Visit report: furnace-tending cells

The customer owns hardening and forging cells, rents them out by the hour and mends them with its own fitters. A stopped cell earns nothing. They want a six-axis robot arm with a camera, a gripper and a protective cover, to load cold steel blanks in front of open furnaces. Volume is 1,000 a year. It is a middle-priced product; they compare it with a man and a pair of tongs.

What it has to do:
- Carry 4 kg at the tool flange, gripper included.
- Pick with the tool pointing down at 900 mm from the base's axis, from trays 0 to 100 mm above the mounting face.
- Grip round blanks 92 to 100 mm across and up to 1.5 kg.
- Turn every axis at 180°/s.
- Weigh no more than 30 kg, so that two people can lift it.
- Hold its load if the power fails. Fitters must be able to move a dead joint by hand.
- Notice contact and stop, because people work beside it.

What it meets:
- Pedestals with a 220 mm round top, four M10 threads on a 156 mm circle and two 6 mm dowels at radius 65.
- Tools to ISO 9409-1-50-4-M6.
- The cell's control box: 48 V, 30 A at most, about 220 W in normal work.

Surroundings: radiant heat, scale and dust. The arm itself must reach IP54. The cover must protect it as far as the last joint, and come off for cleaning without unbolting the arm. A failed joint must be changed on site with hand tools.

We are a robot builder with our own assembly, machining and test floor. Our regular suppliers cast, forge, mould, press, extrude, weld, bend, print, sew, coat and fit circuit boards.

**Design reasoning**

**What the shoulder has to lift**

The shoulder's lifting axis, J2, decides the size of this arm, so I start there. I choose 429 mm from shoulder to elbow and 411.5 mm from elbow to wrist. The wrist adds 106 mm along the arm with the tool pointing down, and the tool axis lies 122 mm to the side of the base's axis. That gives √(946.5² + 122²) = 954 mm. At 900 mm the fingertips can still stand 188 mm above the mounting face, enough for the trays.

The worst load is the arm stretched out level, with the wrist folded so that the flange is furthest away: 840.5 + √(106² + 113²) = 995 mm. There 4 kg makes 39 N·m. I estimate 19.4 kg of arm beyond J2 with its centre 0.525 m out, another 100 N·m. Together that is 139 N·m. I count the 4 kg on top of the gripper, although the request includes it; counted inside, the load is about 129.

One joint size for all six axes would be simplest to stock. But a large joint weighs about 2.8 kg more than a small one, and three of them at 0.84, 0.85 and 0.91 m would add 71 N·m at J2. Six different sizes would be lightest, and a burden for a fitter's van. I take two: one module for J1 to J3, barrel 120 mm, and one for J4 to J6, barrel 90 mm. J3 needs only about 60 N·m, but it shares its spare with J2.

**Inside a joint**

A planetary gearbox with 3 arcminutes of play would let the tool wander 0.9 mm at full reach. I take hat-type strain wave sets of 100:1. With the circular spline as output, the ratio is 101. The next size up has a hat of 142 mm, which would not fit the barrel.

| | Large | Small |
|---|---|---|
| Motor, rated | 2.0 N·m, 500 W | 0.32 N·m, 120 W |
| × 101 × 0.75 efficiency | 151 N·m | 24 N·m |
| Joint rating / peak | 140 / 200 N·m | 24 / 54 N·m |
| Worst static load | 139 N·m at J2 | about 11 N·m at J4 |

The reducer limits the large joint to 140 N·m. J1 lifts nothing; it only accelerates about 12 kg·m², which 140 N·m brings to 180°/s in about 0.3 s. A crossed roller bearing carries the tilting load at each output: 68 × 110 × 21 mm, or 47 × 80 × 17 mm.

Everything stands round a hollow shaft and a centre tube of 17 mm bore, 13 mm in the small joint. Cables outside would be quicker to replace, but they would drag on the cover. So four torsion-rated leads run through the tubes: 48 V, return, data with the stop lines, and camera. Steel anchors, and a clip in the base, hold them at both ends of each twisting length, so that no plug feels the twist. Each joint has its own drive board, so only this trunk has to cross the joints.

**Holding when the power goes**

A pin dropped into a toothed wheel fixed on the shaft is small and needs little current, but at full speed it would have to stop the arm dead: ½ × 12 × 3.14² = 59 J. I let the four-toothed ratchet slip between two friction linings instead. The catch then stops only the ratchet, about 0.4 J, and polyurethane buffers soften that.

In the large joint the spring presses with 162 N: 2 × 0.35 × 162 N × 18.6 mm = 2.1 N·m, or 212 N·m at the output. That is 1.5 times the worst load. If gear losses help fully, a stop reaches 2.1 × 101 / 0.75 = 283 N·m. The reducer takes that now and then, not daily, so in a normal stop the motors brake first and the catches engage afterwards. A small solenoid holds the catch down. Pressing its plunger with a finger frees a dead joint, once the cap is off.

**Structure, and how it is made**

The housings carry bearing seats, threads and a seal groove in a T-shaped body. At 3,000 a year of each size, forging dies pay, and forged 6061-T6 is dense under thin walls where a casting could leak. Base, elbow and camera housing are forged too. All need draft, and milling afterwards for every seat. Four of the M5 threads in the large housing's port point at the bores behind it: drilled 12.2 mm deep, they would leave as little as 0.1 mm of metal below the drill's point. So all large joint threads are drilled 11.2 mm deep, which leaves about 1 mm there, and the thread still runs 0.6 mm past the screw's end.

The arm tubes are round, so they are turned from thick 6061 tube and waisted to 88 and 68 mm outside, with 3 mm walls there. At 139 N·m the upper waist sees 139,000 × 44 / 724,000 = 8 MPa. Eight radial screws hold each end on its spigot, so a tube comes off without unbolting a joint, once its leads are unplugged and their ties cut.

Caps are moulded in PC-ABS, because they carry little more than their seal. Flanges, bearing plates and arm rings are turned; anchors, ratchets and catch plates are laser cut. Motors, reducers, bearings, encoders, brake linings, solenoids, camera and connectors are bought.

**The gripping end**

The camera sits in a pod 75 mm off the tool axis and looks past the gripper. A clear ring at the flange shows the arm's state to people nearby.

Three-finger chucks centre a round blank well, but need three guides. Two jaws on one rail do it if each carries a fork: the blank settles against four prong edges. The forks' inner faces move from 84 to 100 mm apart, and the prongs leave a 30 mm gap, so the prongs touch round blanks from 2√(42² + 15²) = 89 mm to 2√(50² + 15²) = 104 mm. One pinion of 14 mm pitch radius drives both racks. At 2.5 N·m each jaw presses with 89 N. With friction of 0.2 that holds about 37 N, against 15 N for the heaviest blank. The tips load each guide carriage with 89 N × 65 mm = 5.8 N·m in pitch, and the rack, 14 mm off centre, adds 1.2 N·m in yaw; it bears 15.5. A holding brake in the gripper motor keeps the grip without power.

**Dressing it for the furnace**

One long bag of cloth would be cheap, but it would wind up as the joints turn. I cut the cover into six sections of aluminised cloth: a skirt, a shoulder hood, two arm sleeves and two wrist hoods. Each rides on its own link, and cuffs go over collars at the joints. Hook-and-loop flaps open each section. The end module, camera and gripper stay bare, as hands and lens need them.

**Assembly and service**

Each joint is built, run in and set on the bench, then bolted on whole. Its eight hexagon screws are captive under a stretched rubber band, with a 12 mm slot for a spanner (6.5 mm in the small joint). Shoulder, elbow and wrist are joined last by the two tubes. Leads are plugged and tied, then caps, tool end and cover go on. To change a joint, a fitter opens the cover and caps, unplugs the trunk, cuts its ties and undoes the joint screws at both faces; beside an arm tube, the tube's radial screws come out first.

**Where it stands against the request**

- Payload 4 kg: not shown yet, with 139 of 140 N·m used at J2 when the gripper comes on top and the load's centre lies at the flange face. With the gripper inside the 4 kg, as requested, about 11 N·m are left for a centre further out. That is 8% in hand on an estimated arm, so the mass and centre of everything beyond J2 have to be weighed before release; if they come out higher, the arm must be lightened. There is no margin to add weight to the arm later.
- Reach and tray height: met, 954 mm, and 188 mm at 900.
- Blanks: met. The open forks clear a 100 mm blank by 2.3 mm on each side; the grip has 2.5 times the force that 1.5 kg needs at rest. That leaves 37 / 1.5 − 9.8 = 15 m/s² for starting and stopping, and the controller has to keep within it.
- Speed: met with nobody within reach, 180°/s for J1 to J3 and 225°/s for the wrist, but only briefly at J2's worst load. Lifting through the worst pose takes 1.84 N·m, and there 500 W lasts only to about 154°/s; above that it is a short-time rating.
- Mass: met. The target is 23.9 kg; my sum over the pieces is 26.4 kg, to be weighed. Both are under 30.
- Power failure: met for an arm at rest. With new linings the brake holds 1.5 times the worst load. J2 can sink up to 90° / 101 = 0.9° before a tooth lands, about 15 mm at full reach, and then slip up to 139 × 0.016 / (212 − 139) = 0.03 rad further, another 30 mm. The other joints add to that, and the whole drop has to be worked out. If the power fails while J2 swings down at 180°/s, the arm runs on by 59 / (212 − 139) = 0.8 rad, or 0.8 m at full reach, and half that if gear losses help fully; the slower pace under Contact cuts this to 0.4 / (212 − 139) = 0.005 rad, or 5 mm on top of the sinking and slipping above, but only once the scanner is there. A stop from full speed may also shift an arm tube within the play of its screw holes; whether the radial screws hold it against 283 N·m has to be calculated before release.
- Moving a dead joint: cover and cap must come off before a finger reaches the plunger; the force to turn the joint is to be tested. Someone pinned by the arm can't wait for that, and this need is missed: each cap needs a sealed push pin over the plunger, under a flap in the cover's cloth and sunk so that nobody frees the joint by leaning on it. A small cap has only 14 mm of flat between its hook-and-loop coin and its rounded edge, too narrow for a gloved finger, and 4.5 mm inside above the raised plunger. The pin's head, seal and return have to be worked out for that room and tried with gloves on. A freed J2 or J3 lets the arm fall, so a telescopic prop with a padded fork comes in the box, and goes under the arm before a fitter frees the joint. For J2 it stands under the elbow and carries 139 / 0.429 = 324 N. For J3 it stands under the wrist, because the lower arm would still fall with only the elbow propped, and carries about 60 / 0.4115 = 146 N. I take one for 650 N. Its length has to suit the customer's pedestals, whose height I still have to ask for.
- Contact: missed until a scanner watches the cell. Contact is judged from motor current, without torque sensors. From 180°/s, even J1's peak torque needs 59 / 200 = 0.3 rad to stop, or 0.3 m at full reach. So a scanner in the cell must slow the arm before anyone comes within reach; that costs cycle time. I set the slower pace at 0.25 m/s at the tool. Stretched out, the arm then carries ½ × 12 × 0.25² = 0.4 J, and J1's peak torque stops it within 0.4 / 200 = 0.002 rad, or 2 mm, once contact is noticed. Where the scanner stands, how far it looks and how it joins the control box have to be worked out with the customer, and the force of a touch at this pace is to be tested.
- Pedestal: met. The skirt is about 191 mm across at the hem, on a 220 mm top, and bolts (156 mm circle) and dowels (radius 65) match. Tool flange: met, with four M6 threads on a 50 mm circle, a 31.5 mm recess and a 6 mm pin hole.
- Supply: met for 48 V, not yet for 30 A. The controller caps the sum of all axes at 30 A, so three large joints can't run at full power together. Tools can draw 24 V × 1.5 A = 36 W, or 0.75 A, on top, so the cap must come down by that and by what boards and brakes take. The 220 W is to be tested.
- IP54: caps, bands and lip seals are there; to be tested. The gripper's guide is open to dust, and needs wipers or a bellows that the model doesn't have yet.
- Heat: to be tested on the covered arm, and on the bare end, whose acrylic window and PC-ABS nose face the furnace. I still have to ask the customer how much radiation arrives there; it may call for a glass window and a heat shield.
- Cover as far as the last joint: met, the last wrist hood ends 2 mm from the end module. Cover removal: to be tested. Every section has flaps, but they stop about 10 mm short of the cuffs' edges, so I leave the seams unsewn there. Joint change with hand tools: met by the layout, not timed.
- Price: not costed.

One more weak spot. With J5 more than about 100° from its middle, the camera pod can meet the wrist, so the controller stops J5 at 95° either way. Picking with the tool down takes 90°. The joint itself turns 180° either way, so a fitter who moves a freed J5 by hand has to keep the pod clear of the wrist.

The scanner, the push pins and the prop are not in the model below yet. I won't release the arm for work beside people until all three are there and tested, together with the slower pace.

design.py (build123d, millimetres) builds the pieces and their assembly, and ends with product, the parts list, where each made piece names the folder of its shop programs. Its other words: bodies: what moves as one, the first standing still; joins: how the copies of a body hold; joints: a tree, each at 0 in the pose drawn; stops: copies that meet at the end of a range; couples: gears, screws, belts and cables; followers: pushed along until they touch; springs: their two ends; cables: drawn only; order: each copy with the way it comes from, and how far; show: about six seconds of the product at work; stands: false if it is held, hung or bolted down; mounted: what a wall, door or bench holds; yearly: how many are made in a year; spec: the ratings, loads, sizes and flows of such a product; drives: what moves each axis; tools: tool points with their payload. Part 1 of 4:

FILE: design.py
import functools
import math
from collections import defaultdict
from dataclasses import dataclass
from types import SimpleNamespace

from build123d import *


# ---------------------------------------------------------------- the arm
UPPER_ARM, LOWER_ARM = 429, 411.5  # axis to axis
ELBOW_FACE, ELBOW_END = 49, 64  # from the crossing of the elbow's two axes
HEADING, LEAN, BEND, WRIST_TURN, TOOL_TURN = 134, 33, 88.5, 90, -6
WRIST_PITCH = 90 + LEAN - BEND
DRAFT, UNDERCUT_W = 3, 12  # of the forgings; of the reliefs inside them
RATIO = 100  # of every reducer

BASE_R, BASE_RIM, BASE_H, BASE_WALL, BASE_DECK = 89, 4, 64, 6, 17
SOLE_T, SOLE_CIRCLE, SOLE_TURN = 3, 68.5, 7.5  # the plate that shuts the base from below, and its screws beside the bolts
FOOT_CIRCLE, FOOT_H, FOOT_POCKET_AT, FOOT_POCKET_R, FOOT_ANGLES = 78, 11, 75, 12, (45, 135, 225, 315)
INLET_Y, INLET_Z, INLET_SILL, INLET_L = 73, 22, 9, 14  # the flat for the robot cable's socket
UPPER_WAIST, LOWER_WAIST, ARM_WALL = 44, 34, 3
ELBOW_ROWS = [(0, 122.5), (15, 121.5), (30, 117), (45, 109.5), (60, 101), (75, 94.5), (90, 92)]  # angle, reach of the back from the corner that the circles fan round
ELBOW_BORES = [(0, 43.5, 6), (3, 40, -4), (7.5, 35, -14), (14, 28, -24)]  # x, radius, floor
ELBOW_RELIEFS, ELBOW_TIP_RELIEF = [(5, 52, 20), (5, 49, 10)], 38

# ---------------------------------------------------------------- both joint modules
# A module's origin is where the port's axis (+X) crosses the joint's axis; +Z points to the cap.
PITCH = {2: 0.4, 2.5: 0.45, 3: 0.5, 4: 0.7, 5: 0.8, 6: 1, 8: 1, 10: 1, 20: 1.5}  # M8, M10 and M20 are the fine threads of panel parts
CLEAR = {2: 2.4, 2.5: 2.9, 3: 3.4, 4: 4.5, 5: 5.5, 6: 6.6, 10: 11}
LEAD_IN, EDGE_BREAK = 0.5, 0.3  # chamfers: on bores, spigots and shaft ends; on edges that a hand meets
SLIP, TIGHT, BOND, STRETCH = 0.025, 0.015, 0.03, 0.04  # on the radius: play of a pilot, a press fit, a glue line, a rubber band's grip
PILOT, BAND_T, CAP_WALL, CAP_SLANT, CAP_NOTCH = 2.5, 1.5, 2.5, 27, 4
CAP_SIDE, CAP_STEP, STEP_SLANT = 3.5, 0.5, 20  # the cap's wall at its edge, where a tapering collar stands out
CAP_LUG_W, CAP_LUG_H, CAP_PLAY, CHEEK_W, ROOM_CORNER = 16, 2, 0.05, 2.5, 10  # the lug on the rim's crest that takes the seal's thrust down the slope
THREAD_SINK = 1  # the joint screws' threads start this far below the mating face
BEAD_W, BEAD_GRIP = 3, 0.9  # the sealing bead inside each rubber band, and how far its seat stretches it
BAND_LINE = 0.4  # depth of the V seam round each band
PORT_CORNER, CHANNEL_W, RIM_RELIEF = 5, 27, 5
JOINT_ANGLES = [22.5 + 45 * k for k in range(8)]
RADIAL_ANGLES, HEAD_SINK, CLOCK_ANGLE = [45 * k for k in range(8)], 0.5, 11.5  # the arm tubes' screws and their dowel
HARD_TIGHT = 0.005  # on the radius: a press fit in hardened steel
DIAMOND_LAND = 0.25  # of a diamond pin, as a share of its diameter: with SLIP it takes up 0.08 between two centres
BALL_W, KEY_W, KEY_DEPTH, KEY_L, DOWEL_D, DOWEL_L = 7, 3, 1.8, 6, 3, 8
CORD, GROOVE_W, GROOVE_DEPTH, GROOVE_IN, WASHER_T = 1.5, 2, 1.1, 3.1, 0.5  # the cap's soft O-ring, squeezed 27% by 1 N a mm, and the sealing washers of its screws
LIP_SQUEEZE, SHRINK_FIT = 0.5, 0.001  # of the output seal's lip; of the stator, as a share of its diameter, which stays tight up to 105 C
RACE_GRIP, RACE_PLAY, PRELOAD_GAP, TUBE_BALL_W = 0.005, 0.005, 1, 4  # on the radius: each ball bearing has one tight ring and one that slides
BUSH_T, BUSH_L = 0.5, 6  # the centre tube's bushes
# The trunk's four leads lie two by two, and are tied to a steel anchor at both ends of every length that twists
LANE, TIED, TIE_W, TIE_T, TWIST_SLACK = 1.3, 2.4, 2.5, 1, 2  # a lead's centre, and the squeezed bundle's skin, from the bundle's middle
ANCHOR_T, ANCHOR_W, ANCHOR_EYE, ANCHOR_SPACER, TAB_NECK, TAB_HEAD = 1, 16, 7, 8, (4, 2.7), (7, 1.5)  # a tab's neck and head: width, length
ANCHOR_END = TIED + 2 * ANCHOR_T  # from the bundle's middle to where a tab's bend starts
CLIP_Y, CLIP_REACH, CLIP_W, CLIP_BORE, CLIP_T = 48, 10, 8, 3, 1.6  # the P-clip in the base
BOARD_T, FIRST_SPACER, STUD, POST_NOTCH, HAT_DOWEL_L = 1.6, 20, 6, 3.7, 16
# The brake, in heights above the housing's floor
RATCHET_Z, RATCHET_T, TEETH, LINING_T, RING_T, SHIM_T, CLUTCH_W, WAVE_GAP, SHAFT_FLAT = 6.5, 2, 4, 1, 1.5, 1.5, 5, 5, 0.7
CLUTCH_LOW, CLUTCH_TOP = RATCHET_Z - LINING_T - 2 * RING_T - SHIM_T - WAVE_GAP, RATCHET_Z + RATCHET_T + LINING_T + RING_T  # between the circlips
TOOTH_ROOT, TOOTH_FILLET, TOOTH_ROWS = 10, 8, [(-3.2, 4.2, 4), (-0.7, 5.2, 7), (0.8, 5, 0.5)]  # neck, crown and tip: from the catch's axis, width, rounding
CATCH_T, CATCH_BACK, CATCH_THROAT, CATCH_NOSE, CATCH_FRONT, CATCH_TANG = 2.5, -5.5, -1.5, 3, 7, (3.4, 2.5)
CATCH_Z, CATCH_ARM, CATCH_CLEAR, CATCH_PLAY, BUFFER_T = 0.5, 2, 1, 0.15, 4
NECK_LOW, NECK_TOP, BRAKE_LIFT = RATCHET_Z - CATCH_CLEAR, RATCHET_Z + RATCHET_T + CATCH_CLEAR, RATCHET_T + CATCH_CLEAR
CATCH_TOP, BUFFER_H = NECK_TOP + CATCH_ARM, NECK_LOW + NECK_TOP
BLOCK_L, BLOCK_W, BLOCK_BACK, BLOCK_FRONT, BLOCK_H, BLOCK_FOOT, BLOCK_CORNER, BLOCK_DOWEL_DEPTH = 29, 15, -7, 8.5, 19, 5, 2.5, 3.5
BLOCK_SCREWS, BLOCK_DOWELS, BLOCK_PIN_L = [(x, -3) for x in (-11, 11)], [(x, 4) for x in (-11, 11)], 6
SOLENOID_R, SOLENOID_L, SOLENOID_NOSE, PLUNGER_R, ROD_R, SOLENOID_N = 7.5, 20, 4, 3.5, 1.5, 1.5
SPRING_D, SPRING_WIRE, SPRING_FREE, SPRING_SINK = 5, 0.3, 11, 4  # it lifts with 0.4 N, and asks 0.75 N of the solenoid
SPRING_FITTED = CATCH_Z + SPRING_SINK
# The encoders: each ring slides on its seat and is screwed fast against a feeler gauge
SENSOR_H, SENSOR_GAP, CODE_RING_H, CODE_HUB, SET_SCREW_Z, KEY_WAY_IN = 1.5, 0.5, 5, 4, 2.7, 100
MOTOR_TRACK, OUTPUT_TRACK = FIRST_SPACER - SENSOR_H - SENSOR_GAP, FIRST_SPACER + BOARD_T + SENSOR_H + SENSOR_GAP
PLUG_L, PLUG_H = 10, 5  # a mated pair of connectors
PLUGS = {  # width, height, kind; those of the trunk pass a centre tube's bush, and a lead plug passes an M8 thread
    "Bus": (10, PLUG_H, "2 power poles 30 A"), "Data": (8, PLUG_H, "6 poles 2 A, coding B, for data and stop lines"), "Motor": (11, PLUG_H, "3 poles 30 A and 2 sensor poles"),
    "Signal": (8, PLUG_H, "6 poles 2 A"), "Lead": (5, 4, "4 poles 3 A"), "Camera": (7, 4, "shielded USB, 4 poles 1 A")}
PIN_ROW, PHASE_PITCH, BUS_Y, DATA_Y, MOTOR_Y, ENCODER_Y, CAMERA_Y = -6.5, 3.5, -3, 7, 17.5, -13, LANE
BRAKE_X, BRAKE_Y = -13, 3  # the brake's plug, from the solenoid's axis
SIX_PINS = [(PIN_ROW + x, y, 0.7, 1.3) for y in (-2.2, 0, 2.2) for x in (-1.1, 1.1)]
PINS = {  # x, y, hole, pad
    "Bus": [(PIN_ROW, y, 2.1, 3.6) for y in (-2.5, 2.5)], "Data": SIX_PINS, "Signal": SIX_PINS,
    "Motor": [*[(PIN_ROW, k * PHASE_PITCH, 1.8, 2.9) for k in (-1, 0, 1)], *[(PIN_ROW + 2.6, k * PHASE_PITCH / 2, 0.7, 1.2) for k in (-1, 1)]],
    "Lead": [(PIN_ROW + x, y, 0.7, 1.3) for y in (-1, 1) for x in (-1, 1)]}


def module(**sizes):
    """A joint module's sizes, with the levels that follow from them."""
    s = SimpleNamespace(**sizes)
    s.seat = s.flange_t - s.out  # the flange's back
    s.race = s.seat + s.spline_t  # the output bearing's front
    s.hat = s.race + s.cross_w
    s.plate = s.hat + s.hat_t
    s.shoulder = s.plate + s.plate_t
    s.ball = s.shoulder - s.plate_lip - BALL_W  # the rear ball bearing's front
    s.stack = s.shoulder + 1 + s.winding
    s.web = s.stack + s.stack_h + s.winding + 0.5
    s.floor = s.web + 6
    s.reader = s.floor + FIRST_SPACER
    s.tube_ball = s.floor + MOTOR_TRACK + 0.5  # the front of the bearing between shaft and centre tube
    s.anchor = s.reader + BOARD_T + ANCHOR_SPACER
    s.board = s.anchor + ANCHOR_T + s.spacer
    s.post_top = s.floor + s.post
    s.tube_top = s.floor + OUTPUT_TRACK + CODE_RING_H - BUSH_T
    s.edge = s.lip + s.band + 0.5 - s.out  # where the barrel meets the band
    s.band_r = s.neck_r - BAND_T
    s.shank_l = s.screw_l - s.washer_t  # of a joint screw, under its washer
    s.head_seat = s.hat - s.long_grip + s.long_l  # under the heads of the housing screws
    s.spline_angles = [360 * (k + 0.5) / s.spline_screws for k in range(s.spline_screws)]
    s.spline_seat = s.long + HEAD_SINK - s.out - PILOT  # under the heads of the spline screws
    s.radial_z = (s.flange_t + s.lip + s.arm_band) / 2
    s.catch_r = s.tail_r + 18
    s.catch = Pos(0, 0, s.floor) * Rot(0, 0, s.brake_turn) * Pos(0, -s.catch_r)  # the catch's foot; +Y points to the shaft
    s.deck_r = s.room_r - 0.3  # the floor, where it stands above the slanted rim
    s.reader_r = s.room_r - 0.7
    s.way_x = s.stator_r + 6  # where the leads drop to the port
    s.trunk_x = s.way_x - 2  # where the trunk is tied on its way there
    s.wall_x = s.way_x + 1.7  # the flat inside the wall that carries the cap's lug
    s.lug_at = s.groove_shift + (s.r - GROOVE_IN) / cos(CAP_SLANT) - GROOVE_W  # the lug's face, up the slope
    s.port_face = Plane((s.port, 0, 0), x_dir=(0, 0, 1), z_dir=(1, 0, 0))
    s.rim = Plane((0, 0, s.seam), x_dir=(cos(CAP_SLANT), 0, sin(CAP_SLANT)), z_dir=(-sin(CAP_SLANT), 0, cos(CAP_SLANT)))
    return s


def sin(degrees):
    return math.sin(math.radians(degrees))


def cos(degrees):
    return math.cos(math.radians(degrees))


def tan(degrees):
    return math.tan(math.radians(degrees))


# Wave springs: width, thickness, waves a turn, turns, free height, newtons as fitted.
LARGE = module(
    name="Large", r=60, neck_r=58.5, out=81, port=65, top=79, seam=33, draft=1.1, cap_round=7, lip=3, band=18.5, arm_band=21, blend=10,
    post_circle=50, post_angles=(45, 135, 225, 315),
    flange_t=10, pilot_r=45, boss=7, screw=5, screw_l=20, thread_cut=1, washer_d=9, washer_t=1, screw_circle=51, head_room=56, spigot=14, radial=6, radial_l=16, radial_bore=11,
    size=25, spline_r=42.5, spline_t=13, spline_circle=38.5, spline_screws=16, teeth_r=31.3, cross_in=34, cross_mid=44.5, cross_r=55, cross_w=21, hat_t=3, hat_circle=51,
    long=4, long_l=35, long_grip=7, long_hole=4.3, long_bore=7.5, spline_bore=8, long_angles=JOINT_ANGLES, plate_t=5, plate_lip=2,
    ball_name="6807", ball_r=23.5, journal_r=17.5, cam_r=19, tail_r=16, shaft_bore=12.5, front_bore=14, ball_wave=(3, 0.45, 5, 1, 1.9, 180),
    tube_ball_name="6704", tube_ball_r=13.5, tube_seat=10, tube_r=11, tube_bore=8.5,
    stator_r=45, gap_r=26, stack_h=25, winding=5, room_r=54.8, board_r=54, pocket_x=36, brake_turn=0, post=60, spacer=10, spacer_angles=(56, 146, 214, 304),
    watts=500, motor_nm=2, rated=140, peak=200, speed=180, phase_d=2, clip_t=1.5, clip_depth=0.85, groove_shift=-0.7, clutch_wave=(4.5, 0.46, 3.5, 4, 12.5, 162))
SMALL = module(
    name="Small", r=45, neck_r=43, out=58, port=48, top=60, seam=21, draft=1.5, cap_round=6, lip=2, band=12, arm_band=18, blend=7,
    post_circle=36, post_angles=(60, 180, 300),
    flange_t=8, pilot_r=33, boss=4, screw=3, screw_l=14, thread_cut=0, washer_d=6, washer_t=0.5, screw_circle=38, head_room=41.5, spigot=12, radial=5, radial_l=12, radial_bore=9,
    size=17, spline_r=30, spline_t=9, spline_circle=27, spline_screws=12, teeth_r=21.6, cross_in=23.5, cross_mid=32, cross_r=40, cross_w=17, hat_t=2.5, hat_circle=37,
    long=3, long_l=25, long_grip=6, long_hole=3.4, long_bore=6.2, spline_bore=6.5, long_angles=[30 + 60 * k for k in range(6)], plate_t=3.5, plate_lip=1.5,
    ball_name="6805", ball_r=18.5, journal_r=12.5, cam_r=13.5, tail_r=12, shaft_bore=9, front_bore=10.5, ball_wave=(3, 0.35, 4, 1, 1.9, 80),
    tube_ball_name="6702", tube_ball_r=10.5, tube_seat=7.5, tube_r=8, tube_bore=6.5,
    stator_r=30, gap_r=17.5, stack_h=12, winding=4, room_r=40.2, board_r=39.7, pocket_x=24, brake_turn=-30, post=45, spacer=6, spacer_angles=(75, 165, 285),
    watts=120, motor_nm=0.32, rated=24, peak=54, speed=225, phase_d=1.5, clip_t=1.2, clip_depth=0.55, groove_shift=-0.5, clutch_wave=(4.5, 0.2, 3.5, 4, 12.5, 30))

# ---------------------------------------------------------------- end module and camera pod
# From the centre of J6: +Z toward the tool, +X toward the camera.
END_R, END_FRONT, LIGHT_W, TOOL_RIM, TOOL_FACE, TOOL_BACK = 42.5, 100, 4, 108, 113, 98
TOOL_R, TOOL_CIRCLE, TOOL_RECESS_R, TOOL_RECESS, TOOL_PIN = 31.5, 25, 15.75, 6, 6  # ISO 9409-1-50-4-M6
DIAGONALS = (45, 135, 225, 315)
GUIDE_BORE, GUIDE_BACK, RIM_CIRCLE, RIM_PINS, RIM_PIN_L, RIM_PIN_SEAT, SLEEVE_R = 29, 93.3, 37, (90, 270), 12, 4.5, 3  # the light ring's skirt; the flange's screws, dowels and steel sleeves
SKIRT_ROOT = 1.2  # the round between the light ring's skirt and rim, inside the gasket
GASKET_T, GASKET_GAP = 1, 0.65  # closed-cell silicone foam, free and fitted
IO_R, IO_CIRCLE, IO_ANGLES, IO_SPACER = 32, 24, (60, 180, 300), 6
SOCKET_Z, SOCKET_ANGLES, SOCKET_SEAT, SOCKET_HEAD, PANEL_L = 72, (-63, 90, 135), 41.5, 1.5, 10
NECK_X, NECK_W, NECK_BACK, LUG_Z, LUG_T, LUG_W, LUG_X, POD_WAY_Z, POD_WAY_D = 39, 34, 60, 86, 4, 29, 32, 70, 12
LUG_SCREWS, LUG_DOWELS, POD_PIN_D, POD_PIN_L = [(36, y) for y in (-10, 0, 10)], [(36, -5), (36, 5)], 2, 6
POD_X, POD_WALL, NOSE_FRONT, NOSE_FLOOR, POD_FRONT = 75, 3, 158, 4, 167
POD_W, POD_CORNER, DOME_H, DOME_LEAN = 60, 23, 49, 8


def dome_row(h):
    """z, x0, x1, width and corner of the pod's dome, h behind its rim."""
    size = 1 - 0.07 * h / DOME_H - 0.85 * (1 - math.sqrt(1 - (h / (DOME_H + 1.5)) ** 6))
    x = POD_X - DOME_LEAN * (1 - size)
    return END_FRONT - h, x - size * POD_W / 2, x + size * POD_W / 2, size * POD_W, size * POD_CORNER


POD_ROWS = [dome_row(h) for h in (0, 4, 10, 17, 24, 30, 36, 41, 45, 47.5, DOME_H)]
NOSE_ROWS = [POD_ROWS[0], (NOSE_FRONT, 47, 103, 56, 21)]
BEZEL_ROWS = [NOSE_ROWS[1], (POD_FRONT, 47.5, 102.5, 55, 20.5)]
NOSE_SCREWS, FLUTE_R, NOSE_EAR = [(55.5, -19.5), (55.5, 19.5)], 4, 4
BRACKET_SCREWS, BRACKET_T, CAMERA_W, CAMERA_L, LENS_R = [(92.5, -17.5), (92.5, 17.5)], 3, 26, 30, 9
CAMERA_SCREWS, CAMERA_DOWELS, BRACKET_DOWELS = [(POD_X, -10), (POD_X, 10)], [(POD_X - 8, -8), (POD_X + 8, 8)], [(96.5, -11), (96.5, 11)]
BEZEL_CIRCLE, BEZEL_ANGLES, WINDOW_R, WINDOW_T, LAMP_R, LAMP_CIRCLE = 23.5, (0, 90, 180, 270), 19.5, 2, 19, 15
BUTTON_X, BUTTON_Y, BUTTON_Z, BUTTON_BAY, FREE_BUTTON_X = 74, 25.5, (67, 84), 16, 70.5
BUTTON_H, FREE_SINK, CROWN_T = 2.5, 3.5, 8  # the FREE button lies below the crown, out of the wrist hood's reach

# ---------------------------------------------------------------- gripper, in the same frame; its jaws slide along Y
PLATE_W, PLATE_L, PLATE_T, PLATE_CORNER, POST_D, POST_L = 54, 102, 10, 12, 7, 60
POST_SPOTS = [(x, y) for x in (-14, 14) for y in (-45, 45)]
POST_SINK = 2  # each post stands in a seat of both plates
CASE_W, CASE_L, CASE_WALL, CASE_R, CASE_SINK, GLAND_Z = 50, 80, 2, 4, 3, 160
FOAM_T, FOAM_GAP = 2, 1.35  # closed-cell gaskets, free and fitted, which take up the case's sawn length
DECK = TOOL_FACE + PLATE_T + POST_L  # the guide plate's back
RAIL_Z = DECK + PLATE_T
RAIL, RAIL_PITCH, CARRIAGE, CARRIAGE_HOLES, CARRIAGE_TAP = (14, 100, 5.2), 30, (25, 41, 9), (19, 19), 3
RAIL_HOLES = [(0, k * RAIL_PITCH) for k in (-1, 0, 1)]  # the middle one lies over the pinion and stays empty
JAW_Y, JAW_FOOT, FINGER_W, FINGER_L, FINGER_END, JAW_SHUT, JAW_OPEN = 28.5, 5.5, 13, 30, 237, 7, 1
JAW_Z = RAIL_Z + CARRIAGE[2]
FORK_W, FORK_T, FORK_Z, FORK_H, FORK_BAR, FORK_PRONG, FORK_CORNER, FORK_PITCH = 56, 6, 226, 29, 13, 13, 9, 7
GEAR_MODULE, GEAR_TEETH, GEAR_W, GEAR_POCKET, BACKLASH = 1, 28, 5, 6, 0.1
GEAR_R = GEAR_MODULE * GEAR_TEETH / 2
RACK_BACK, RACK_FROM, RACK_TO, RACK_H, RACK_SCREWS = 22, -8, 36, 14.5, [(18.5, 23), (18.5, 32)]
RACK_WAY = (10.5, 24.5, 2.5)  # the groove that a rack runs in: from x, to x, corner
MOTOR_R, MOTOR_L, MOTOR_CIRCLE, MOTOR_PILOT, MOTOR_SHAFT = 18, 58, 11, 6, 4
GLAND_Y = -MOTOR_R - PLUGS["Lead"][1] / 2

# ---------------------------------------------------------------- cover
# Rows: place along the axis, from x, to x, half width, fullness (2 is round).
# Folds: from (place, angle) to (place, angle), and how far the cloth stands out there.
CLOTH, FOLD_W = 1, 7
FLAP_W, FLAP_T, HEM_H, HEM_T = 25, 1.5, 11, 0.5  # the hook-and-loop closures; the tape round the skirt's hem
COIN_R, COIN_T = 22.5, 1  # hook and loop between each cap and its lid
SKIRT_R, SKIRT_LIFT, SKIRT_SLOT = 95, 1, 32
HOOD_R, DRUM_R, CUFF_R, ELBOW_LID_R, ELBOW_LID = 65, 58, 47, 49, -86


def round_rows(*rows):
    return [(at, -r, r, r, 2) for at, r in rows]


HOOD_ROWS = round_rows((-86, HOOD_R), (LARGE.top + COIN_T + CLOTH, HOOD_R))
HOOD_FOLDS = [(-70, 140, 60, 143, -2.2), (-70, 118, 55, 122, 1.2), (-60, 172, 62, 168, -2), (-5, 78, -22, 108, -2.5), (18, 85, 2, 104, 1.5), (-40, 82, -62, 100, -2.2), (62, 92, 40, 112, -2),
              (-60, 235, 55, 245, -2), (-55, 280, 50, 272, -2)]
HOOD_COLLAR = round_rows((0, 60.5), (24, 62.5), (44, 64), (58, 63), (66, 60.2), (74, 60.2))
COLLAR_FOLDS = [(30, a, 54, a + 14, 1.5) for a in (40, 72, 104, 130, 215, 250, 285)]
DRUM_ROWS = round_rows((-78, 62), (-60, 63), (60, 63), (LARGE.top + COIN_T + CLOTH, DRUM_R))
DRUM_FOLDS = [(-55, a, 60, a + 6, 1.2) for a in (115, 145, 210, 238)]
UPPER_ROWS = [(8, -68, 77, 59, 7), (45, -71, 78, 64, 7), (110, -73, 80.5, 68, 7), (215, -74, 80.5, 70, 7), (320, -74, 80, 70, 7), (384, -72, 78, 65, 7), (421, -68, 77, 59, 7)]
UPPER_FOLDS = [(70, 62, 365, 100, -5), (105, 72, 75, 118, 4), (110, 75, 135, 125, -4), (165, 95, 215, 150, -4), (265, 100, 225, 140, 3), (280, 112, 340, 128, -4), (285, 118, 245, 150, -3.5), (345, 95, 375, 135, -3),
               (70, 45, 120, 52, -3), (290, 48, 380, 70, -3), (80, 285, 350, 255, -5), (120, 240, 200, 215, -4), (250, 310, 340, 290, -4)]
ELBOW_DRUM = round_rows((ELBOW_LID, ELBOW_LID_R), (-70, 52), (-20, 56), (15, 61.5), (56, 60.3))
ELBOW_FOLDS = [(-70, a, 25, a + 12, 1.5) for a in (105, 138, 205, 235)]
LOWER_ROWS = [(6, -82, 41, 47, 5), (45, -84, 45, 57, 5), (100, -86, 47, 60, 5), (220, -77, 47, 57, 5), (330, -65, 47, 52, 5), (378, -58, 46, 48, 5), (404, -56, 45, 44, 5)]
LOWER_FOLDS = [(60, 150, 350, 140, -4), (70, 118, 340, 128, 2.5), (60, 92, 300, 112, -4.5), (65, 58, 220, 88, 2.5), (290, 70, 355, 95, -3), (80, 215, 330, 205, -4), (70, 280, 320, 255, -4)]
CUFF_ROWS = round_rows((-56, 46.3), (-40, 47.3), (40, 47.3), (SMALL.top + COIN_T + CLOTH, CUFF_R))
CUFF_FOLDS = [(-40, 112, 42, 120, 1.2), (-38, 148, 10, 140, 1), (-40, 215, 45, 208, 1.2), (0, 232, 42, 246, 1), (-42, 250, -8, 236, 1)]
CUFF_COLLAR = round_rows((0, 44.6), (16, 45.8), (32, 47), (42, 46.2), (49, 44.5), (55, 44.5))
CUFF_GATHERS = [(26, a, 38, a + 14, 1) for a in (50, 85, 118, 228, 262, 296)]


# ================================================================ features
@dataclass
class Holes:
    """Like holes at spots on a face, running against its normal."""
    name: str
    face: Plane
    spots: list
    d: float  # of the hole, or of its thread
    depth: float
    tap: float = 0  # depth of the thread
    ream: bool = False
    flat: bool = False  # a counterbore
    sink: float = 0  # diameter of a countersink
    through: bool = False


def level(z, up=1):
    """A face square to Z that looks up or down."""
    return Plane((0, 0, z), x_dir=(1, 0, 0), z_dir=(0, 0, up))


def radial(r, angle, z):
    """A face that looks outward from the Z axis."""
    return Plane((r * cos(angle), r * sin(angle), z), x_dir=(0, 0, 1), z_dir=(cos(angle), sin(angle), 0))


def ring_of(r, angles, x=0):
    return [(x + r * cos(a), r * sin(a)) for a in angles]


def chamfered(corners):
    """An outline whose corners (x, y, c) are broken by c."""
    out = []
    for k, (x, y, *c) in enumerate(corners):
        for other in (corners[k - 1], corners[(k + 1) % len(corners)]) if c else ():
            reach = math.hypot(other[0] - x, other[1] - y)
            out.append((x + (other[0] - x) * c[0] / reach, y + (other[1] - y) * c[0] / reach))
        out += [] if c else [(x, y)]
    return out


def turned(outline, mode=Mode.ADD, on=Plane.XY):
    """Revolves an outline of (radius, height) about the normal of a face."""
    with BuildSketch(Plane(on.origin, x_dir=on.x_dir, z_dir=-on.y_dir)) as section:
        Polygon(*chamfered(outline), align=None)
    revolve(section.sketch, Axis(on.origin, on.z_dir), mode=mode)


def rounds(r, z0, z1, spots=((0, 0),), mode=Mode.ADD, on=Plane.XY, bore=0, taper=0):
    """Extrudes circles, or rings, from z0 to z1."""
    with BuildSketch(on.offset(z0)) as circles:
        with Locations(*spots):
            Circle(r)
            if bore:
                Circle(bore, mode=Mode.SUBTRACT)
    extrude(circles.sketch, z1 - z0, taper=taper, mode=mode)


def block(x0, x1, y0, y1, z0, z1, mode=Mode.ADD, corner=0, taper=0, on=Plane.XY):
    """Extrudes a rectangle from z0 to z1."""
    with BuildSketch(on.offset(z0)) as plan:
        with Locations(((x0 + x1) / 2, (y0 + y1) / 2)):
            Rectangle(x1 - x0, y1 - y0)
        if corner:
            fillet(plan.vertices(), corner)
    extrude(plan.sketch, z1 - z0, taper=taper, mode=mode)


def drill(patterns):
    for h in patterns:
        r = (h.d - PITCH[h.d]) / 2 if h.tap and not h.through else h.d / 2
        rounds(r, 0, -h.depth, h.spots, Mode.SUBTRACT, h.face)
        if h.tap and not h.through:
            rounds(h.d / 2, 0, -h.tap, h.spots, Mode.SUBTRACT, h.face)
        for spot in h.spots if h.sink else ():
            turned([(0, 0), (h.sink / 2, 0), (0, -h.sink / 2)], Mode.SUBTRACT, Plane(h.face.location * Pos(*spot)))


def blind(name, face, spots, d, grip):
    """Tapped holes for screws that go in by grip."""
    return Holes(name, face, spots, d, grip + 4 * PITCH[d], tap=grip + 2 * PITCH[d])


def tapped(name, face, spots, d, depth):
    return Holes(name, face, spots, d, depth, tap=depth, through=True)


def clearance(name, face, spots, screw, depth, sink=0):
    return Holes(name, face, spots, CLEAR[screw], depth, sink=sink, through=True)


def dowel_hole(s, face, side=1):
    return Holes("dowel hole", face, [(0, side * s.screw_circle)], DOWEL_D, DOWEL_L / 2 + 0.5, ream=True)


def mating_holes(s, face):
    """The face that a module's flange or an arm ring is screwed to; thread_cut keeps the drill's point off the bores behind a port"""
    circle = ring_of(s.screw_circle, JOINT_ANGLES)
    return [Holes("mouths of the threads", face, circle, CLEAR[s.screw], THREAD_SINK, flat=True), blind("joint screw threads", face, circle, s.screw, s.shank_l - s.flange_t - s.thread_cut), dowel_hole(s, face)]


def pilot_bore(s, face):
    turned([(0, 0), (s.pilot_r + LEAD_IN, 0), (s.pilot_r, -LEAD_IN), (s.pilot_r, -PILOT - 0.5), (0, -PILOT - 0.5)], Mode.SUBTRACT, face)


# ================================================================ base, arm tubes, elbow
BASE_SLOPE = (BASE_R - LARGE.neck_r) / (BASE_H - BASE_RIM)


def bolt_pockets(grow, z):
    with BuildPart(mode=Mode.PRIVATE) as pocket:
        with BuildSketch(level(z)):
            SlotCenterToCenter(40, 2 * (FOOT_POCKET_R + grow))
        extrude(amount=BASE_H + 5, taper=-DRAFT)
        fillet(pocket.edges().group_by(Axis.Z)[0], 1.8)
    with PolarLocations(FOOT_POCKET_AT + 20, len(FOOT_ANGLES), FOOT_ANGLES[0]):
        add(pocket.part, mode=Mode.SUBTRACT)


def base_cone(stock=0):
    """A cone with four bolt pockets and a flat for the cable's socket."""
    with BuildPart() as cone:
        turned([(0, SOLE_T - stock), (BASE_R + (stock - SOLE_T) * tan(DRAFT), SOLE_T - stock), (BASE_R - BASE_RIM * tan(DRAFT), BASE_RIM), (LARGE.neck_r - BASE_SLOPE * stock, BASE_H + stock), (0, BASE_H + stock)])
        bolt_pockets(0, FOOT_H + 1)
        block(-55, 55, INLET_Y + 1, BASE_R + 5, INLET_SILL, BASE_H, Mode.SUBTRACT, taper=-2)
    return cone.part


def base_room(stock=0):
    under = BASE_H - BASE_DECK
    with BuildPart() as room:
        turned([(0, -stock), (BASE_R - BASE_WALL + BASE_SLOPE * stock, -stock), (BASE_R - BASE_WALL - BASE_SLOPE * under, under, 3), (LARGE.pilot_r - 1, under),
                (LARGE.pilot_r - 1 - (BASE_DECK + stock) * tan(DRAFT), BASE_H + stock), (0, BASE_H + stock)])
        bolt_pockets(4, -4)
        block(-60, 60, INLET_Y - BASE_WALL, BASE_R, -3, BASE_H, Mode.SUBTRACT, taper=-DRAFT)
    return room.part


INLET = radial(INLET_Y - 0.5, 90, INLET_Z)
BASE_HOLES = [Holes("bolt seats", level(FOOT_H + 1), ring_of(FOOT_CIRCLE, FOOT_ANGLES), 20, 1, flat=True), clearance("holes for the M10 bolts", level(FOOT_H), ring_of(FOOT_CIRCLE, FOOT_ANGLES), 10, FOOT_H)]
BASE_DOWELS = Holes("dowel seats", level(SOLE_T, -1), ring_of(FOOT_CIRCLE - 13, FOOT_ANGLES[::2]), 6, 6, ream=True)
SOLE_THREADS = blind("sole plate threads", level(SOLE_T, -1), ring_of(SOLE_CIRCLE, [a + SOLE_TURN for a in FOOT_ANGLES]), 3, 5)
SOLE_HOLES = clearance("screw holes", level(0, -1), SOLE_THREADS.spots, 3, SOLE_T, sink=7.12)  # the heads lie 0.2 under the mounting face
CLIP_THREAD = blind("thread for the cable clip", level(BASE_H - BASE_DECK, -1), [(CLIP_REACH, -CLIP_Y)], 3, STUD)
INLET_HOLES = [Holes("socket seat", INLET.offset(3), [(0, 0)], 25, 3, flat=True), tapped("socket thread", INLET, [(0, 0)], 20, 9)]


def make_base():
    with BuildPart() as base:
        add(base_cone())
        add(base_room(), mode=Mode.SUBTRACT)
        pilot_bore(LARGE, level(BASE_H))
        drill([*mating_holes(LARGE, level(BASE_H)), *BASE_HOLES, BASE_DOWELS, SOLE_THREADS, CLIP_THREAD, *INLET_HOLES])
    return base.part


def sole_plan():
    with BuildSketch() as plan:
        Circle(BASE_R)
        with Locations(*ring_of(FOOT_CIRCLE, FOOT_ANGLES)):
            Circle(CLEAR[10] / 2, mode=Mode.SUBTRACT)
        with Locations(*[(x, -y) for x, y in BASE_DOWELS.spots]):
            Circle(CLEAR[BASE_DOWELS.d] / 2, mode=Mode.SUBTRACT)
    return plan.sketch


def make_sole_plate():
    with BuildPart() as plate:
        extrude(sole_plan(), SOLE_T)
        drill([SOLE_HOLES])
    return plate.part


UPPER_TUBE = SimpleNamespace(s=LARGE, span=UPPER_ARM - 2 * LARGE.port, waist=UPPER_WAIST, far_x=1)
LOWER_TUBE = SimpleNamespace(s=SMALL, span=LOWER_ARM - ELBOW_END - SMALL.port, waist=LOWER_WAIST, far_x=-1)


def waist_arc(t):
    """Where the waist's arc ends, from the tube's middle, and its radius."""
    half, rise = t.span / 2 - t.s.lip - t.s.arm_band, t.s.neck_r - t.waist
    return half, (half ** 2 + rise ** 2) / (2 * rise)


def tube_outline(t):
    """One end of a tube, from its middle: the bore, the face and the band's seat."""
    s, end, seat = t.s, t.span / 2 - t.s.flange_t, waist_arc(t)[0]
    return [(t.waist - ARM_WALL, 0), (t.waist - ARM_WALL, 20), (s.pilot_r, 66), (s.pilot_r, end, LEAD_IN), (s.band_r, end, 0.3), (s.band_r, seat), (s.neck_r, seat)]


def tube_reliefs(t):
    """Radius and floor of the undercuts that thin the wall behind each socket"""
    floors = [t.span / 2 - t.s.flange_t - t.s.spigot - 1 - k * UNDERCUT_W for k in (1, 2, 3)]
    return [(round(t.waist + z * z / (2 * waist_arc(t)[1]) - ARM_WALL), z) for z in floors]


def tube_holes(t, angle):
    """Eight cap screws clamp each end on its spigot"""
    s = t.s
    face, spots = radial(s.band_r, angle, 0), [(way * (t.span / 2 - s.radial_z), 0) for way in (-1, 1)]
    return [Holes("counterbores", face, spots, s.radial_bore, s.radial + HEAD_SINK, flat=True), clearance("screw holes", face, spots, s.radial, s.band_r - s.pilot_r + 1)]


def tube_ends(t):
    """The far and the near end face, each with its X along that of the spigot that it stands on."""
    end = t.span / 2 - t.s.flange_t
    return Plane((0, 0, end), x_dir=(t.far_x, 0, 0), z_dir=(0, 0, 1)), level(-end, -1)


def clock_hole(s, face, side=1):
    return Holes("hole for the tube's dowel", face, ring_of(s.screw_circle, [side * CLOCK_ANGLE]), DOWEL_D, DOWEL_L / 2 + 0.5, ream=True)


def head_slot(s):
    """Width and depth of the slots in a tube's end that clear the joint screws' heads"""
    return 2 * s.screw + 2, s.washer_t + 0.7 * s.screw + 0.5


def make_arm_tube(t):
    s, end = t.s, t.span / 2 - t.s.flange_t
    half, (width, depth) = chamfered(tube_outline(t)), head_slot(s)
    with BuildPart() as tube:
        with BuildSketch(Plane.XZ):
            with BuildLine():
                Polyline(*half[:0:-1], *[(r, -z) for r, z in half[1:]])
                ThreePointArc(half[-1], (t.waist, 0), (s.neck_r, -half[-1][1]))
            make_face()
        revolve(axis=Axis.Z)
        for face in tube_ends(t):
            for r, z in tube_reliefs(t):
                rounds(r, z - end, z - end + UNDERCUT_W, mode=Mode.SUBTRACT, on=face)
            with BuildSketch(face):
                with PolarLocations(s.screw_circle, len(JOINT_ANGLES), JOINT_ANGLES[0]):
                    Rectangle(20, width)
            extrude(amount=-depth, mode=Mode.SUBTRACT)
            drill([clock_hole(s, face, -1)])
        for angle in RADIAL_ANGLES:
            drill(tube_holes(t, angle))
    return tube.part


def spigot_outline(s):
    """What an arm tube is pushed onto, from its lip to its tip"""
    return [(s.neck_r, s.lip), (s.band_r, s.lip), (s.band_r, s.flange_t, 0.3), (s.pilot_r - SLIP, s.flange_t), (s.pilot_r - SLIP, s.flange_t + s.spigot, LEAD_IN)]


def spigot_bore(s):
    return s.pilot_r - s.radial - 4


def spigot_holes(s, on=Plane.XY):
    faces = [Plane(on.location * radial(s.pilot_r, a, s.radial_z).location) for a in RADIAL_ANGLES]
    return [tapped("radial thread", face, [(0, 0)], s.radial, s.pilot_r - spigot_bore(s) + 1) for face in faces]


def flange_holes(s, z):
    """Of a flange or an arm ring whose front lies at z"""
    return [clearance("joint screw holes", level(z, -1), ring_of(s.screw_circle, JOINT_ANGLES), s.screw, s.flange_t), dowel_hole(s, level(z, -1), -1)]


def arm_ring_outline(s):
    return [(spigot_bore(s), -PILOT, 1), (s.pilot_r - SLIP, -PILOT, LEAD_IN), (s.pilot_r - SLIP, 0), (s.neck_r, 0), *spigot_outline(s), (spigot_bore(s), s.flange_t + s.spigot, 1)]


def make_arm_ring(s):
    with BuildPart() as ring:
        turned(arm_ring_outline(s))
        drill([*flange_holes(s, 0), *spigot_holes(s), clock_hole(s, level(s.flange_t))])
    return ring.part


ELBOW_TIP = Plane((ELBOW_END, 0, 0), x_dir=(0, 0, 1), z_dir=(1, 0, 0))


def elbow_loft():
    """Circles that fan round the throat of the bend, from the face at J3 to the lower arm."""
    first, last = ELBOW_END - LARGE.neck_r, ELBOW_FACE - SMALL.neck_r
    with BuildPart() as bend:
        for angle, back in ELBOW_ROWS:
            throat = first + (last - first) * angle / 90
            way = Vector(-cos(angle), 0, -sin(angle))
            with BuildSketch(Plane(Vector(ELBOW_END, 0, ELBOW_FACE) + way * (throat + back) / 2, x_dir=-way, z_dir=(sin(angle), 0, -cos(angle)))):
                Circle((back - throat) / 2)
        loft()
    return bend.part


def make_elbow():
    with BuildPart() as elbow:
        add(elbow_loft())
        turned([(0, 0), (SMALL.neck_r, 0), *spigot_outline(SMALL), (0, SMALL.flange_t + SMALL.spigot)], on=ELBOW_TIP)
        for x, r, floor in ELBOW_BORES:
            rounds(r, floor, ELBOW_FACE, [(x, 0)], Mode.SUBTRACT)
        for x, r, floor in ELBOW_RELIEFS:
            rounds(r, floor, floor + UNDERCUT_W, [(x, 0)], Mode.SUBTRACT)
        rounds(spigot_bore(SMALL), ELBOW_BORES[-1][0] + 10 - ELBOW_END, SMALL.flange_t + SMALL.spigot, mode=Mode.SUBTRACT, on=ELBOW_TIP)
        rounds(ELBOW_TIP_RELIEF, -ARM_WALL - UNDERCUT_W, -ARM_WALL, mode=Mode.SUBTRACT, on=ELBOW_TIP)
        pilot_bore(LARGE, level(ELBOW_FACE))
        drill([*mating_holes(LARGE, level(ELBOW_FACE)), *spigot_holes(SMALL, ELBOW_TIP), clock_hole(SMALL, ELBOW_TIP.offset(SMALL.flange_t))])
    return elbow.part


# ================================================================ housing and cap
def barrel_r(s, z):
    """The barrel is widest at the port's axis; behind that it narrows with the cap's draft."""
    return s.r - z * tan(s.draft) if z > 0 else s.r - (s.r - s.neck_r) * z / s.edge


def port_section(s, t):
    """A line round the port, from its face (t = 0) along the blend to just under the barrel's skin (t = 1)."""
    points = []
    for a in range(15, 375, 15):
        flare = s.blend * sin(a) ** 2 * (0.25 + 0.8 * sin(2 * a) ** 2) + 0.3
        y, z = (s.neck_r + flare) * cos(a), (s.neck_r + flare) * sin(a)
        face = Vector(s.port, s.neck_r * cos(a), s.neck_r * sin(a))
        crease = Vector(math.sqrt(barrel_r(s, face.Z) ** 2 - face.Y ** 2) + 1.5, face.Y, face.Z)
        foot = Vector(math.sqrt((barrel_r(s, z) - 0.6) ** 2 - y * y), y, z)
        points.append(face * (1 - t) ** 2 + crease * 2 * t * (1 - t) + foot * t * t)
    return points


def closed_curve(points):
    return Wire([Edge.make_spline(points, periodic=True, parameters=list(range(len(points) + 1)))])


def housing_body(s, stock=0):
    """The T-shaped barrel, with its port blended in and its rear cut on the slant."""
    lines = [port_section(s, k / 4) for k in range(5)]
    root = [Vector(-5, 0.8 * p.Y, 0.8 * p.Z) for p in lines[-1]]
    skins = [Shell.make_loft([closed_curve(line) for line in run]) for run in (lines, [lines[-1], root])]
    port = Solid(Shell([Face(closed_curve(lines[0])), *skins[0].faces(), *skins[1].faces(), Face(closed_curve(root))])).fix()
    front = s.edge - stock
    with BuildPart() as body:
        with BuildSketch(Plane.XZ.rotated((0, 0, 180))):
            Polygon((s.r, 0), (barrel_r(s, s.top), s.top), (0, s.top), (0, front), (barrel_r(s, front), front), align=None)
        revolve(axis=Axis.Z)
        split(bisect_by=s.rim.offset(stock + 4), keep=Keep.BOTTOM)
        add(port)
        split(bisect_by=s.rim.offset(stock), keep=Keep.BOTTOM)
        split(bisect_by=level(front), keep=Keep.TOP)
    return body.part


def port_pockets(s):
    """The steps milled into the port round the bores and screws: from which level each reaches up, and its floor"""
    rib = s.hat_circle * cos(s.long_angles[0]) + s.long_bore / 2 + 1.5
    return [(s.shoulder + 3.5, round(rib)), (s.floor + 1, s.pocket_x)]


def lead_channels(s):
    """Bounds on the port's face, and depth: of the trunk's channel, and of the bay in the web that the motor's plug passes"""
    return [(low, s.floor + 2 * PORT_CORNER, -CHANNEL_W / 2, CHANNEL_W / 2, x - s.port) for low, x in ((s.shoulder + 4, s.stator_r + 3), (s.web - 9, s.stator_r - 6))]


def housing_bores(s):
    """Radius and end level of each bore, from the front: room for the joint screws to back right out, output bearing, stator, end turns, web"""
    return [(s.head_room, s.race + 1), (s.cross_r + SLIP, s.shoulder), (s.stator_r * (1 - SHRINK_FIT), s.stack + s.stack_h), (s.stator_r - 1, s.web), (s.tail_r + CLUTCH_W + 1, s.floor)]


def hat_dowel(s, z, depth, up=1, **more):
    """For the pin that lines up output bearing, flexspline, bearing plate and housing"""
    return Holes("dowel hole", level(z, up), [(-s.hat_circle, 0)], DOWEL_D, depth, ream=True, **more)

def housing_holes(s):
    """The cap's seal leaves no room for DIN 974 counterbores; the large housing has ISO 273 fine holes, so that each head has more play than its shank."""
    circle, catch = ring_of(s.hat_circle, s.long_angles), Plane(s.catch)
    return SimpleNamespace(
        front=[Holes("housing screw holes", level(s.shoulder, -1), circle, s.long_hole, s.head_seat - s.shoulder, through=True), hat_dowel(s, s.shoulder, s.hat - DOWEL_L / 2 + HAT_DOWEL_L + 0.5 - s.shoulder, -1)],
        rear=[Holes("counterbores", level(s.floor + 1), circle, s.long_bore, s.floor + 1 - s.head_seat, flat=True),
              blind("catch block threads", catch, BLOCK_SCREWS, 3, 6.5), Holes("catch block dowel holes", catch, BLOCK_DOWELS, DOWEL_D, BLOCK_DOWEL_DEPTH, ream=True),
              Holes("spring seat", catch, [(0, 0)], SPRING_D + 0.5, SPRING_SINK, flat=True)],
        posts=[blind("spacer threads", level(s.floor), ring_of(s.post_circle, s.post_angles + s.spacer_angles), 3, STUD)],
        port=mating_holes(s, s.port_face))


def seal_line(s, grow=0):
    """The ellipse that the cap's O-ring follows on the slanted rim."""
    r = s.r - GROOVE_IN
    return Plane(s.rim.location * Pos(s.groove_shift, 0)), r / cos(CAP_SLANT) + grow, r + grow


def rim_reliefs(s):
    """Places on the rim where a counterbore lies at the floor's free edge and is opened outward"""
    return [(x / cos(CAP_SLANT), y) for x, y in ring_of(s.hat_circle + 1, s.long_angles) if s.seam + x * tan(CAP_SLANT) < s.floor - 1]


def make_housing(s):
    bores = housing_bores(s)
    with BuildPart() as housing:
        add(housing_body(s))
        rounds(s.deck_r, s.shoulder, s.floor)
        block(s.lug_at - 2 * CAP_LUG_H, s.lug_at, -CAP_LUG_W / 2, CAP_LUG_W / 2, 0, CAP_LUG_H, on=s.rim)
        with BuildSketch(level(s.floor)) as room:
            Circle(s.room_r)
            split(bisect_by=Plane.YZ.offset(s.wall_x), keep=Keep.BOTTOM)
            fillet(room.vertices().group_by(Axis.X)[-1], ROOM_CORNER)
        extrude(amount=s.top - s.floor, mode=Mode.SUBTRACT)
        for low, floor in port_pockets(s):
            with BuildSketch(s.port_face) as pocket:
                Circle(s.pilot_r - 1.5)
                with Locations((low, 0)):
                    Rectangle(2 * s.r, 2 * s.r, align=(Align.MAX, Align.CENTER), mode=Mode.SUBTRACT)
                fillet(pocket.vertices().group_by(Axis.X)[0], PORT_CORNER)
            extrude(amount=floor - s.port, mode=Mode.SUBTRACT)
        for channel in lead_channels(s):
            block(*channel, 0, Mode.SUBTRACT, PORT_CORNER, on=s.port_face)
        for r, end in bores:
            rounds(r, s.edge, end, mode=Mode.SUBTRACT)
        for (_, mouth), (r, _) in zip(bores, bores[1:3]):
            turned([(0, mouth), (r + LEAD_IN, mouth), (r - LEAD_IN, mouth + 2 * LEAD_IN), (0, mouth + 2 * LEAD_IN)], Mode.SUBTRACT)
        pilot_bore(s, s.port_face)
        for relief in rim_reliefs(s):
            rounds(RIM_RELIEF, 0, s.floor, [relief], Mode.SUBTRACT, s.rim)
        with BuildSketch(seal_line(s)[0]):
            Ellipse(*seal_line(s, GROOVE_W / 2)[1:])
            Ellipse(*seal_line(s, -GROOVE_W / 2)[1:], mode=Mode.SUBTRACT)
        extrude(amount=-GROOVE_DEPTH, mode=Mode.SUBTRACT)
        for holes in vars(housing_holes(s)).values():
            drill(holes)
    return housing.part


def cap_body(s, wall=0):
    """The cap's outside, or with wall its inside, before the slanted cut."""
    def barrel(inset):
        turned([(0, low), (s.r - low * tan(s.draft) - inset, low), (barrel_r(s, s.top - wall) - inset, s.top - wall), (0, s.top - wall)])

    low = -5
    with BuildPart() as body:
        if not wall:
            barrel(0)
            split(bisect_by=Plane((s.r, 0, s.seam + s.r * tan(CAP_SLANT) + 1), z_dir=(-sin(STEP_SLANT), 0, cos(STEP_SLANT))), keep=Keep.BOTTOM)
        barrel(CAP_SIDE if wall else CAP_STEP)
        fillet(body.edges().sort_by(Axis.Z)[-1], s.cap_round - wall)
        with BuildSketch(level(s.post_top + CAP_WALL - wall)):
            with PolarLocations(s.post_circle + 10, len(s.post_angles), s.post_angles[0]):
                SlotCenterToCenter(20, 2 * (CAP_NOTCH + 0.8 * wall))
        extrude(amount=10, taper=-3, mode=Mode.SUBTRACT)
    return body.part


def cap_holes(s):
    return clearance("cap screw holes", level(s.post_top + CAP_WALL), ring_of(s.post_circle, s.post_angles), 3, CAP_WALL)


def cap_room(s):
    """The cap's inside, with a pad whose notch fits over the housing's lug"""
    half, face = CAP_LUG_W / 2 + 2 * CAP_PLAY, s.lug_at * cos(CAP_SLANT) - CAP_LUG_H * sin(CAP_SLANT)
    with BuildPart() as pad:
        block(face, s.r, -half - CHEEK_W, half + CHEEK_W, s.seam + face * tan(CAP_SLANT) - 1, s.top, taper=-1)
        split(bisect_by=s.rim, keep=Keep.TOP)
        block(0, s.lug_at + CAP_PLAY, -half, half, -1, 2 * CAP_LUG_H, Mode.SUBTRACT, on=s.rim)
    with BuildPart() as room:
        add(cap_body(s, CAP_WALL))
        add(pad.part, mode=Mode.SUBTRACT)
    return room.part


def make_cap(s):
    with BuildPart() as cap:
        add(cap_body(s))
        add(cap_room(s), mode=Mode.SUBTRACT)
        split(bisect_by=s.rim, keep=Keep.TOP)
        drill([cap_holes(s)])
    return cap.part


def make_cap_seal(s):
    _, long, short = seal_line(s)
    with BuildPart() as seal:
        with BuildSketch(Plane((long, 0, 0), z_dir=(0, 1, 0))):
            Circle(CORD / 2)
        sweep(path=Wire([Edge.make_ellipse(long, short)]))
    return seal.part


def band_bore(s, width):
    """The inside of a band, with its bead drawn unstretched."""
    return [(s.band_r - STRETCH, width), (s.band_r - STRETCH, BEAD_W + 1), (s.band_r - BEAD_GRIP, BEAD_W), (s.band_r - BEAD_GRIP, 0)]


def make_band(s, width):
    """A seam band is as wide as a spanner needs to back the joint screws right out"""
    z = s.flange_t - s.lip
    with BuildPart() as band:
        turned([(s.neck_r, 0, 0.5), (s.neck_r, z - 2 * BAND_LINE), (s.neck_r - BAND_LINE, z), (s.neck_r, z + 2 * BAND_LINE), (s.neck_r, width, 0.5), *band_bore(s, width)])
    return band.part


# ================================================================ drive train
def flange_outline(s):
    front, seat_r, bottom = -s.out, s.tube_seat - TIGHT, s.seat - BALL_W - PRELOAD_GAP
    return [(seat_r, front - s.boss, 0.3), (s.tube_r + 4, front - s.boss, 1), (s.tube_r + 4, front - PILOT), (s.pilot_r - SLIP, front - PILOT, LEAD_IN), (s.pilot_r - SLIP, front),
            (s.neck_r, front, EDGE_BREAK), (s.neck_r, front + s.lip, EDGE_BREAK), (s.band_r, front + s.lip), (s.band_r, s.seat, LEAD_IN), (s.spline_r + 2.5, s.seat), (s.spline_r + 2.5, s.seat + 2),
            (s.spline_r + SLIP, s.seat + 2, LEAD_IN), (s.spline_r + SLIP, s.seat), (s.ball_r + RACE_PLAY, s.seat, LEAD_IN), (s.ball_r + RACE_PLAY, bottom), (seat_r, bottom, 0.3)]


def spline_holes(s):
    front, circle = level(-s.out - PILOT, -1), ring_of(s.spline_circle, s.spline_angles)
    return [clearance("spline screw holes", front, circle, s.long, s.flange_t + PILOT), Holes("counterbores", front, circle, s.spline_bore, s.long + HEAD_SINK, flat=True)]


def make_output_flange(s):
    with BuildPart() as flange:
        turned(flange_outline(s))
        drill([*flange_holes(s, -s.out), *spline_holes(s)])
    return flange.part


def centre_tube_outline(s):
    """Pressed into the flange; its other end runs in a bearing, on the same seat as the output encoder's ring."""
    front, stop, step, journal = -s.out - s.boss, s.seat - BALL_W - PRELOAD_GAP, s.tube_ball - 1, s.tube_seat - RACE_PLAY
    return [(s.tube_bore, front, 0.3), (s.tube_seat, front, 0.3), (s.tube_seat, stop), (s.tube_r, stop), (s.tube_r, step), (journal, step), (journal, s.tube_top, 0.3), (s.tube_bore, s.tube_top, 0.3)]


def make_centre_tube(s):
    with BuildPart() as tube:
        turned(centre_tube_outline(s))
    return tube.part


def make_tube_bush(s):
    """Keeps the twisting leads off the centre tube's edge."""
    bore, seat, rim = s.tube_bore - BUSH_T, s.tube_bore - BOND, s.tube_seat - 0.1
    with BuildPart() as bush:
        turned([(bore, -BUSH_L), (seat, -BUSH_L, 0.2), (seat, 0), (rim, 0), (rim, BUSH_T), (bore, BUSH_T, 0.4)])
    return bush.part


def shaft_outline(s):
    front, collar, end = s.seat - BALL_W, s.race - 0.5, s.tube_ball + TUBE_BALL_W
    journal, seat = s.journal_r + RACE_GRIP, s.tube_ball_r - RACE_GRIP
    return [(s.front_bore, front, 0.3), (journal, front, LEAD_IN), (journal, s.seat), (s.cam_r - TIGHT, s.seat, 0.3), (s.cam_r - TIGHT, collar), (s.cam_r + 1.5, collar), (s.cam_r + 1.5, collar + 2),
            (s.cam_r, collar + 2), (s.cam_r, s.ball), (journal, s.ball), (journal, s.stack, 0.3), (s.tail_r, s.stack), (s.tail_r, end, 0.3),
            (seat, end, 0.3), (seat, s.tube_ball), (s.shaft_bore, s.tube_ball), (s.shaft_bore, s.stack + s.stack_h), (s.front_bore, s.stack + s.stack_h)]


def circlip_grooves(s):
    """Where each starts, and their width (DIN 471)."""
    return (s.floor + CLUTCH_LOW - s.clip_t, s.floor + CLUTCH_TOP - 0.1), s.clip_t + 0.1


def key_level(s):
    return s.seat + s.spline_t / 2


def make_motor_shaft(s):
    grooves, width = circlip_grooves(s)
    with BuildPart() as shaft:
        turned(shaft_outline(s))
        for z in grooves:
            rounds(s.tail_r + 1, z, z + width, mode=Mode.SUBTRACT, bore=s.tail_r - s.clip_depth)
        block(s.tail_r - SHAFT_FLAT, s.r, -s.r, s.r, s.web - 1, s.top, Mode.SUBTRACT)
        with BuildSketch(radial(s.cam_r - KEY_DEPTH, 0, key_level(s))):
            SlotOverall(KEY_L, KEY_W)
        extrude(amount=KEY_W, mode=Mode.SUBTRACT)
    return shaft.part


def make_key():
    with BuildPart() as key:  # DIN 6885 A
        with BuildSketch():
            SlotOverall(KEY_L, KEY_W)
        extrude(amount=KEY_W)
    return key.part


def bearing_plate_outline(s):
    hub = min(s.ball_r + 4, s.teeth_r - 1.2)
    return [(s.ball_r + RACE_PLAY, s.ball, LEAD_IN), (hub, s.ball, LEAD_IN), (hub, s.plate), (s.cross_r, s.plate, 0.3), (s.cross_r, s.shoulder, LEAD_IN), (s.ball_r - 2, s.shoulder), (s.ball_r - 2, s.ball + BALL_W), (s.ball_r + RACE_PLAY, s.ball + BALL_W)]


def hat_holes(s, z, depth):
    return [clearance("housing screw holes", level(z), ring_of(s.hat_circle, s.long_angles), s.long, depth), hat_dowel(s, z, depth, through=True)]


def make_bearing_plate(s):
    with BuildPart() as plate:
        turned(bearing_plate_outline(s))
        drill(hat_holes(s, s.shoulder, s.plate_t))
    return plate.part


def make_ball_ring(bore, r, width, outer):
    """The balls are drawn as a rib of the inner ring that runs in the outer ring's track"""
    middle, rib, gap = bore + 0.32 * (r - bore), 0.25 * (r - bore), 0.05 * outer
    track = [(middle + 5 * gap, 0, 0.3), (middle + 5 * gap, width / 2 - rib - gap), (middle + rib + gap, width / 2 - rib - gap)]
    seat = r if outer else bore
    with BuildPart() as ring:
        turned([(seat, 0, 0.3), *track, *[(x, width - z, *c) for x, z, *c in track[::-1]], (seat, width, 0.3)])
    return ring.part


def make_circular_spline(s):
    with BuildPart() as spline:
        turned([(s.teeth_r + 0.1, s.seat), (s.spline_r, s.seat, LEAD_IN), (s.spline_r, s.race), (s.cross_in - SLIP, s.race), (s.cross_in - SLIP, s.race + 2, LEAD_IN), (s.teeth_r + 0.1, s.race + 2)])
        drill([clearance("screw holes", level(s.race), ring_of(s.spline_circle, s.spline_angles), s.long, s.spline_t)])
    return spline.part


def make_flexspline(s):
    outside, inside, boss = s.teeth_r - 0.1, s.teeth_r - 0.7, s.cross_mid + 1
    with BuildPart() as hat:
        turned([(inside, s.seat + 1), (outside, s.seat + 1), (outside, s.hat), (s.cross_r, s.hat), (s.cross_r, s.plate), (boss, s.plate), (boss, s.hat + 0.6), (inside, s.hat + 0.6)])
        drill(hat_holes(s, s.plate, s.hat_t))
    return hat.part


def make_wave_generator(s):
    """Drawn within the flexspline's round bore, which it really spreads to an oval"""
    with BuildPart() as cam:
        with BuildSketch(level(s.seat + 1)):
            Ellipse(s.teeth_r - 0.8, s.teeth_r - 1.4)
            Circle(s.cam_r, mode=Mode.SUBTRACT)
            Rectangle(s.cam_r + 1.4, KEY_W, align=(Align.MIN, Align.CENTER), mode=Mode.SUBTRACT)
        extrude(amount=s.spline_t - 1.5)
    return cam.part


def spline_threads(s):
    return Holes("threads", level(s.race, -1), ring_of(s.spline_circle, s.spline_angles), s.long, s.spline_seat + s.long_l + 2 - s.race)


def make_cross_inner(s):
    top = s.hat - 1
    with BuildPart() as ring:
        turned([(s.cross_in, s.race, 0.3), (s.cross_mid, s.race, LEAD_IN), (s.cross_mid, top), (s.cross_in, top)])
        drill([spline_threads(s)])
    return ring.part
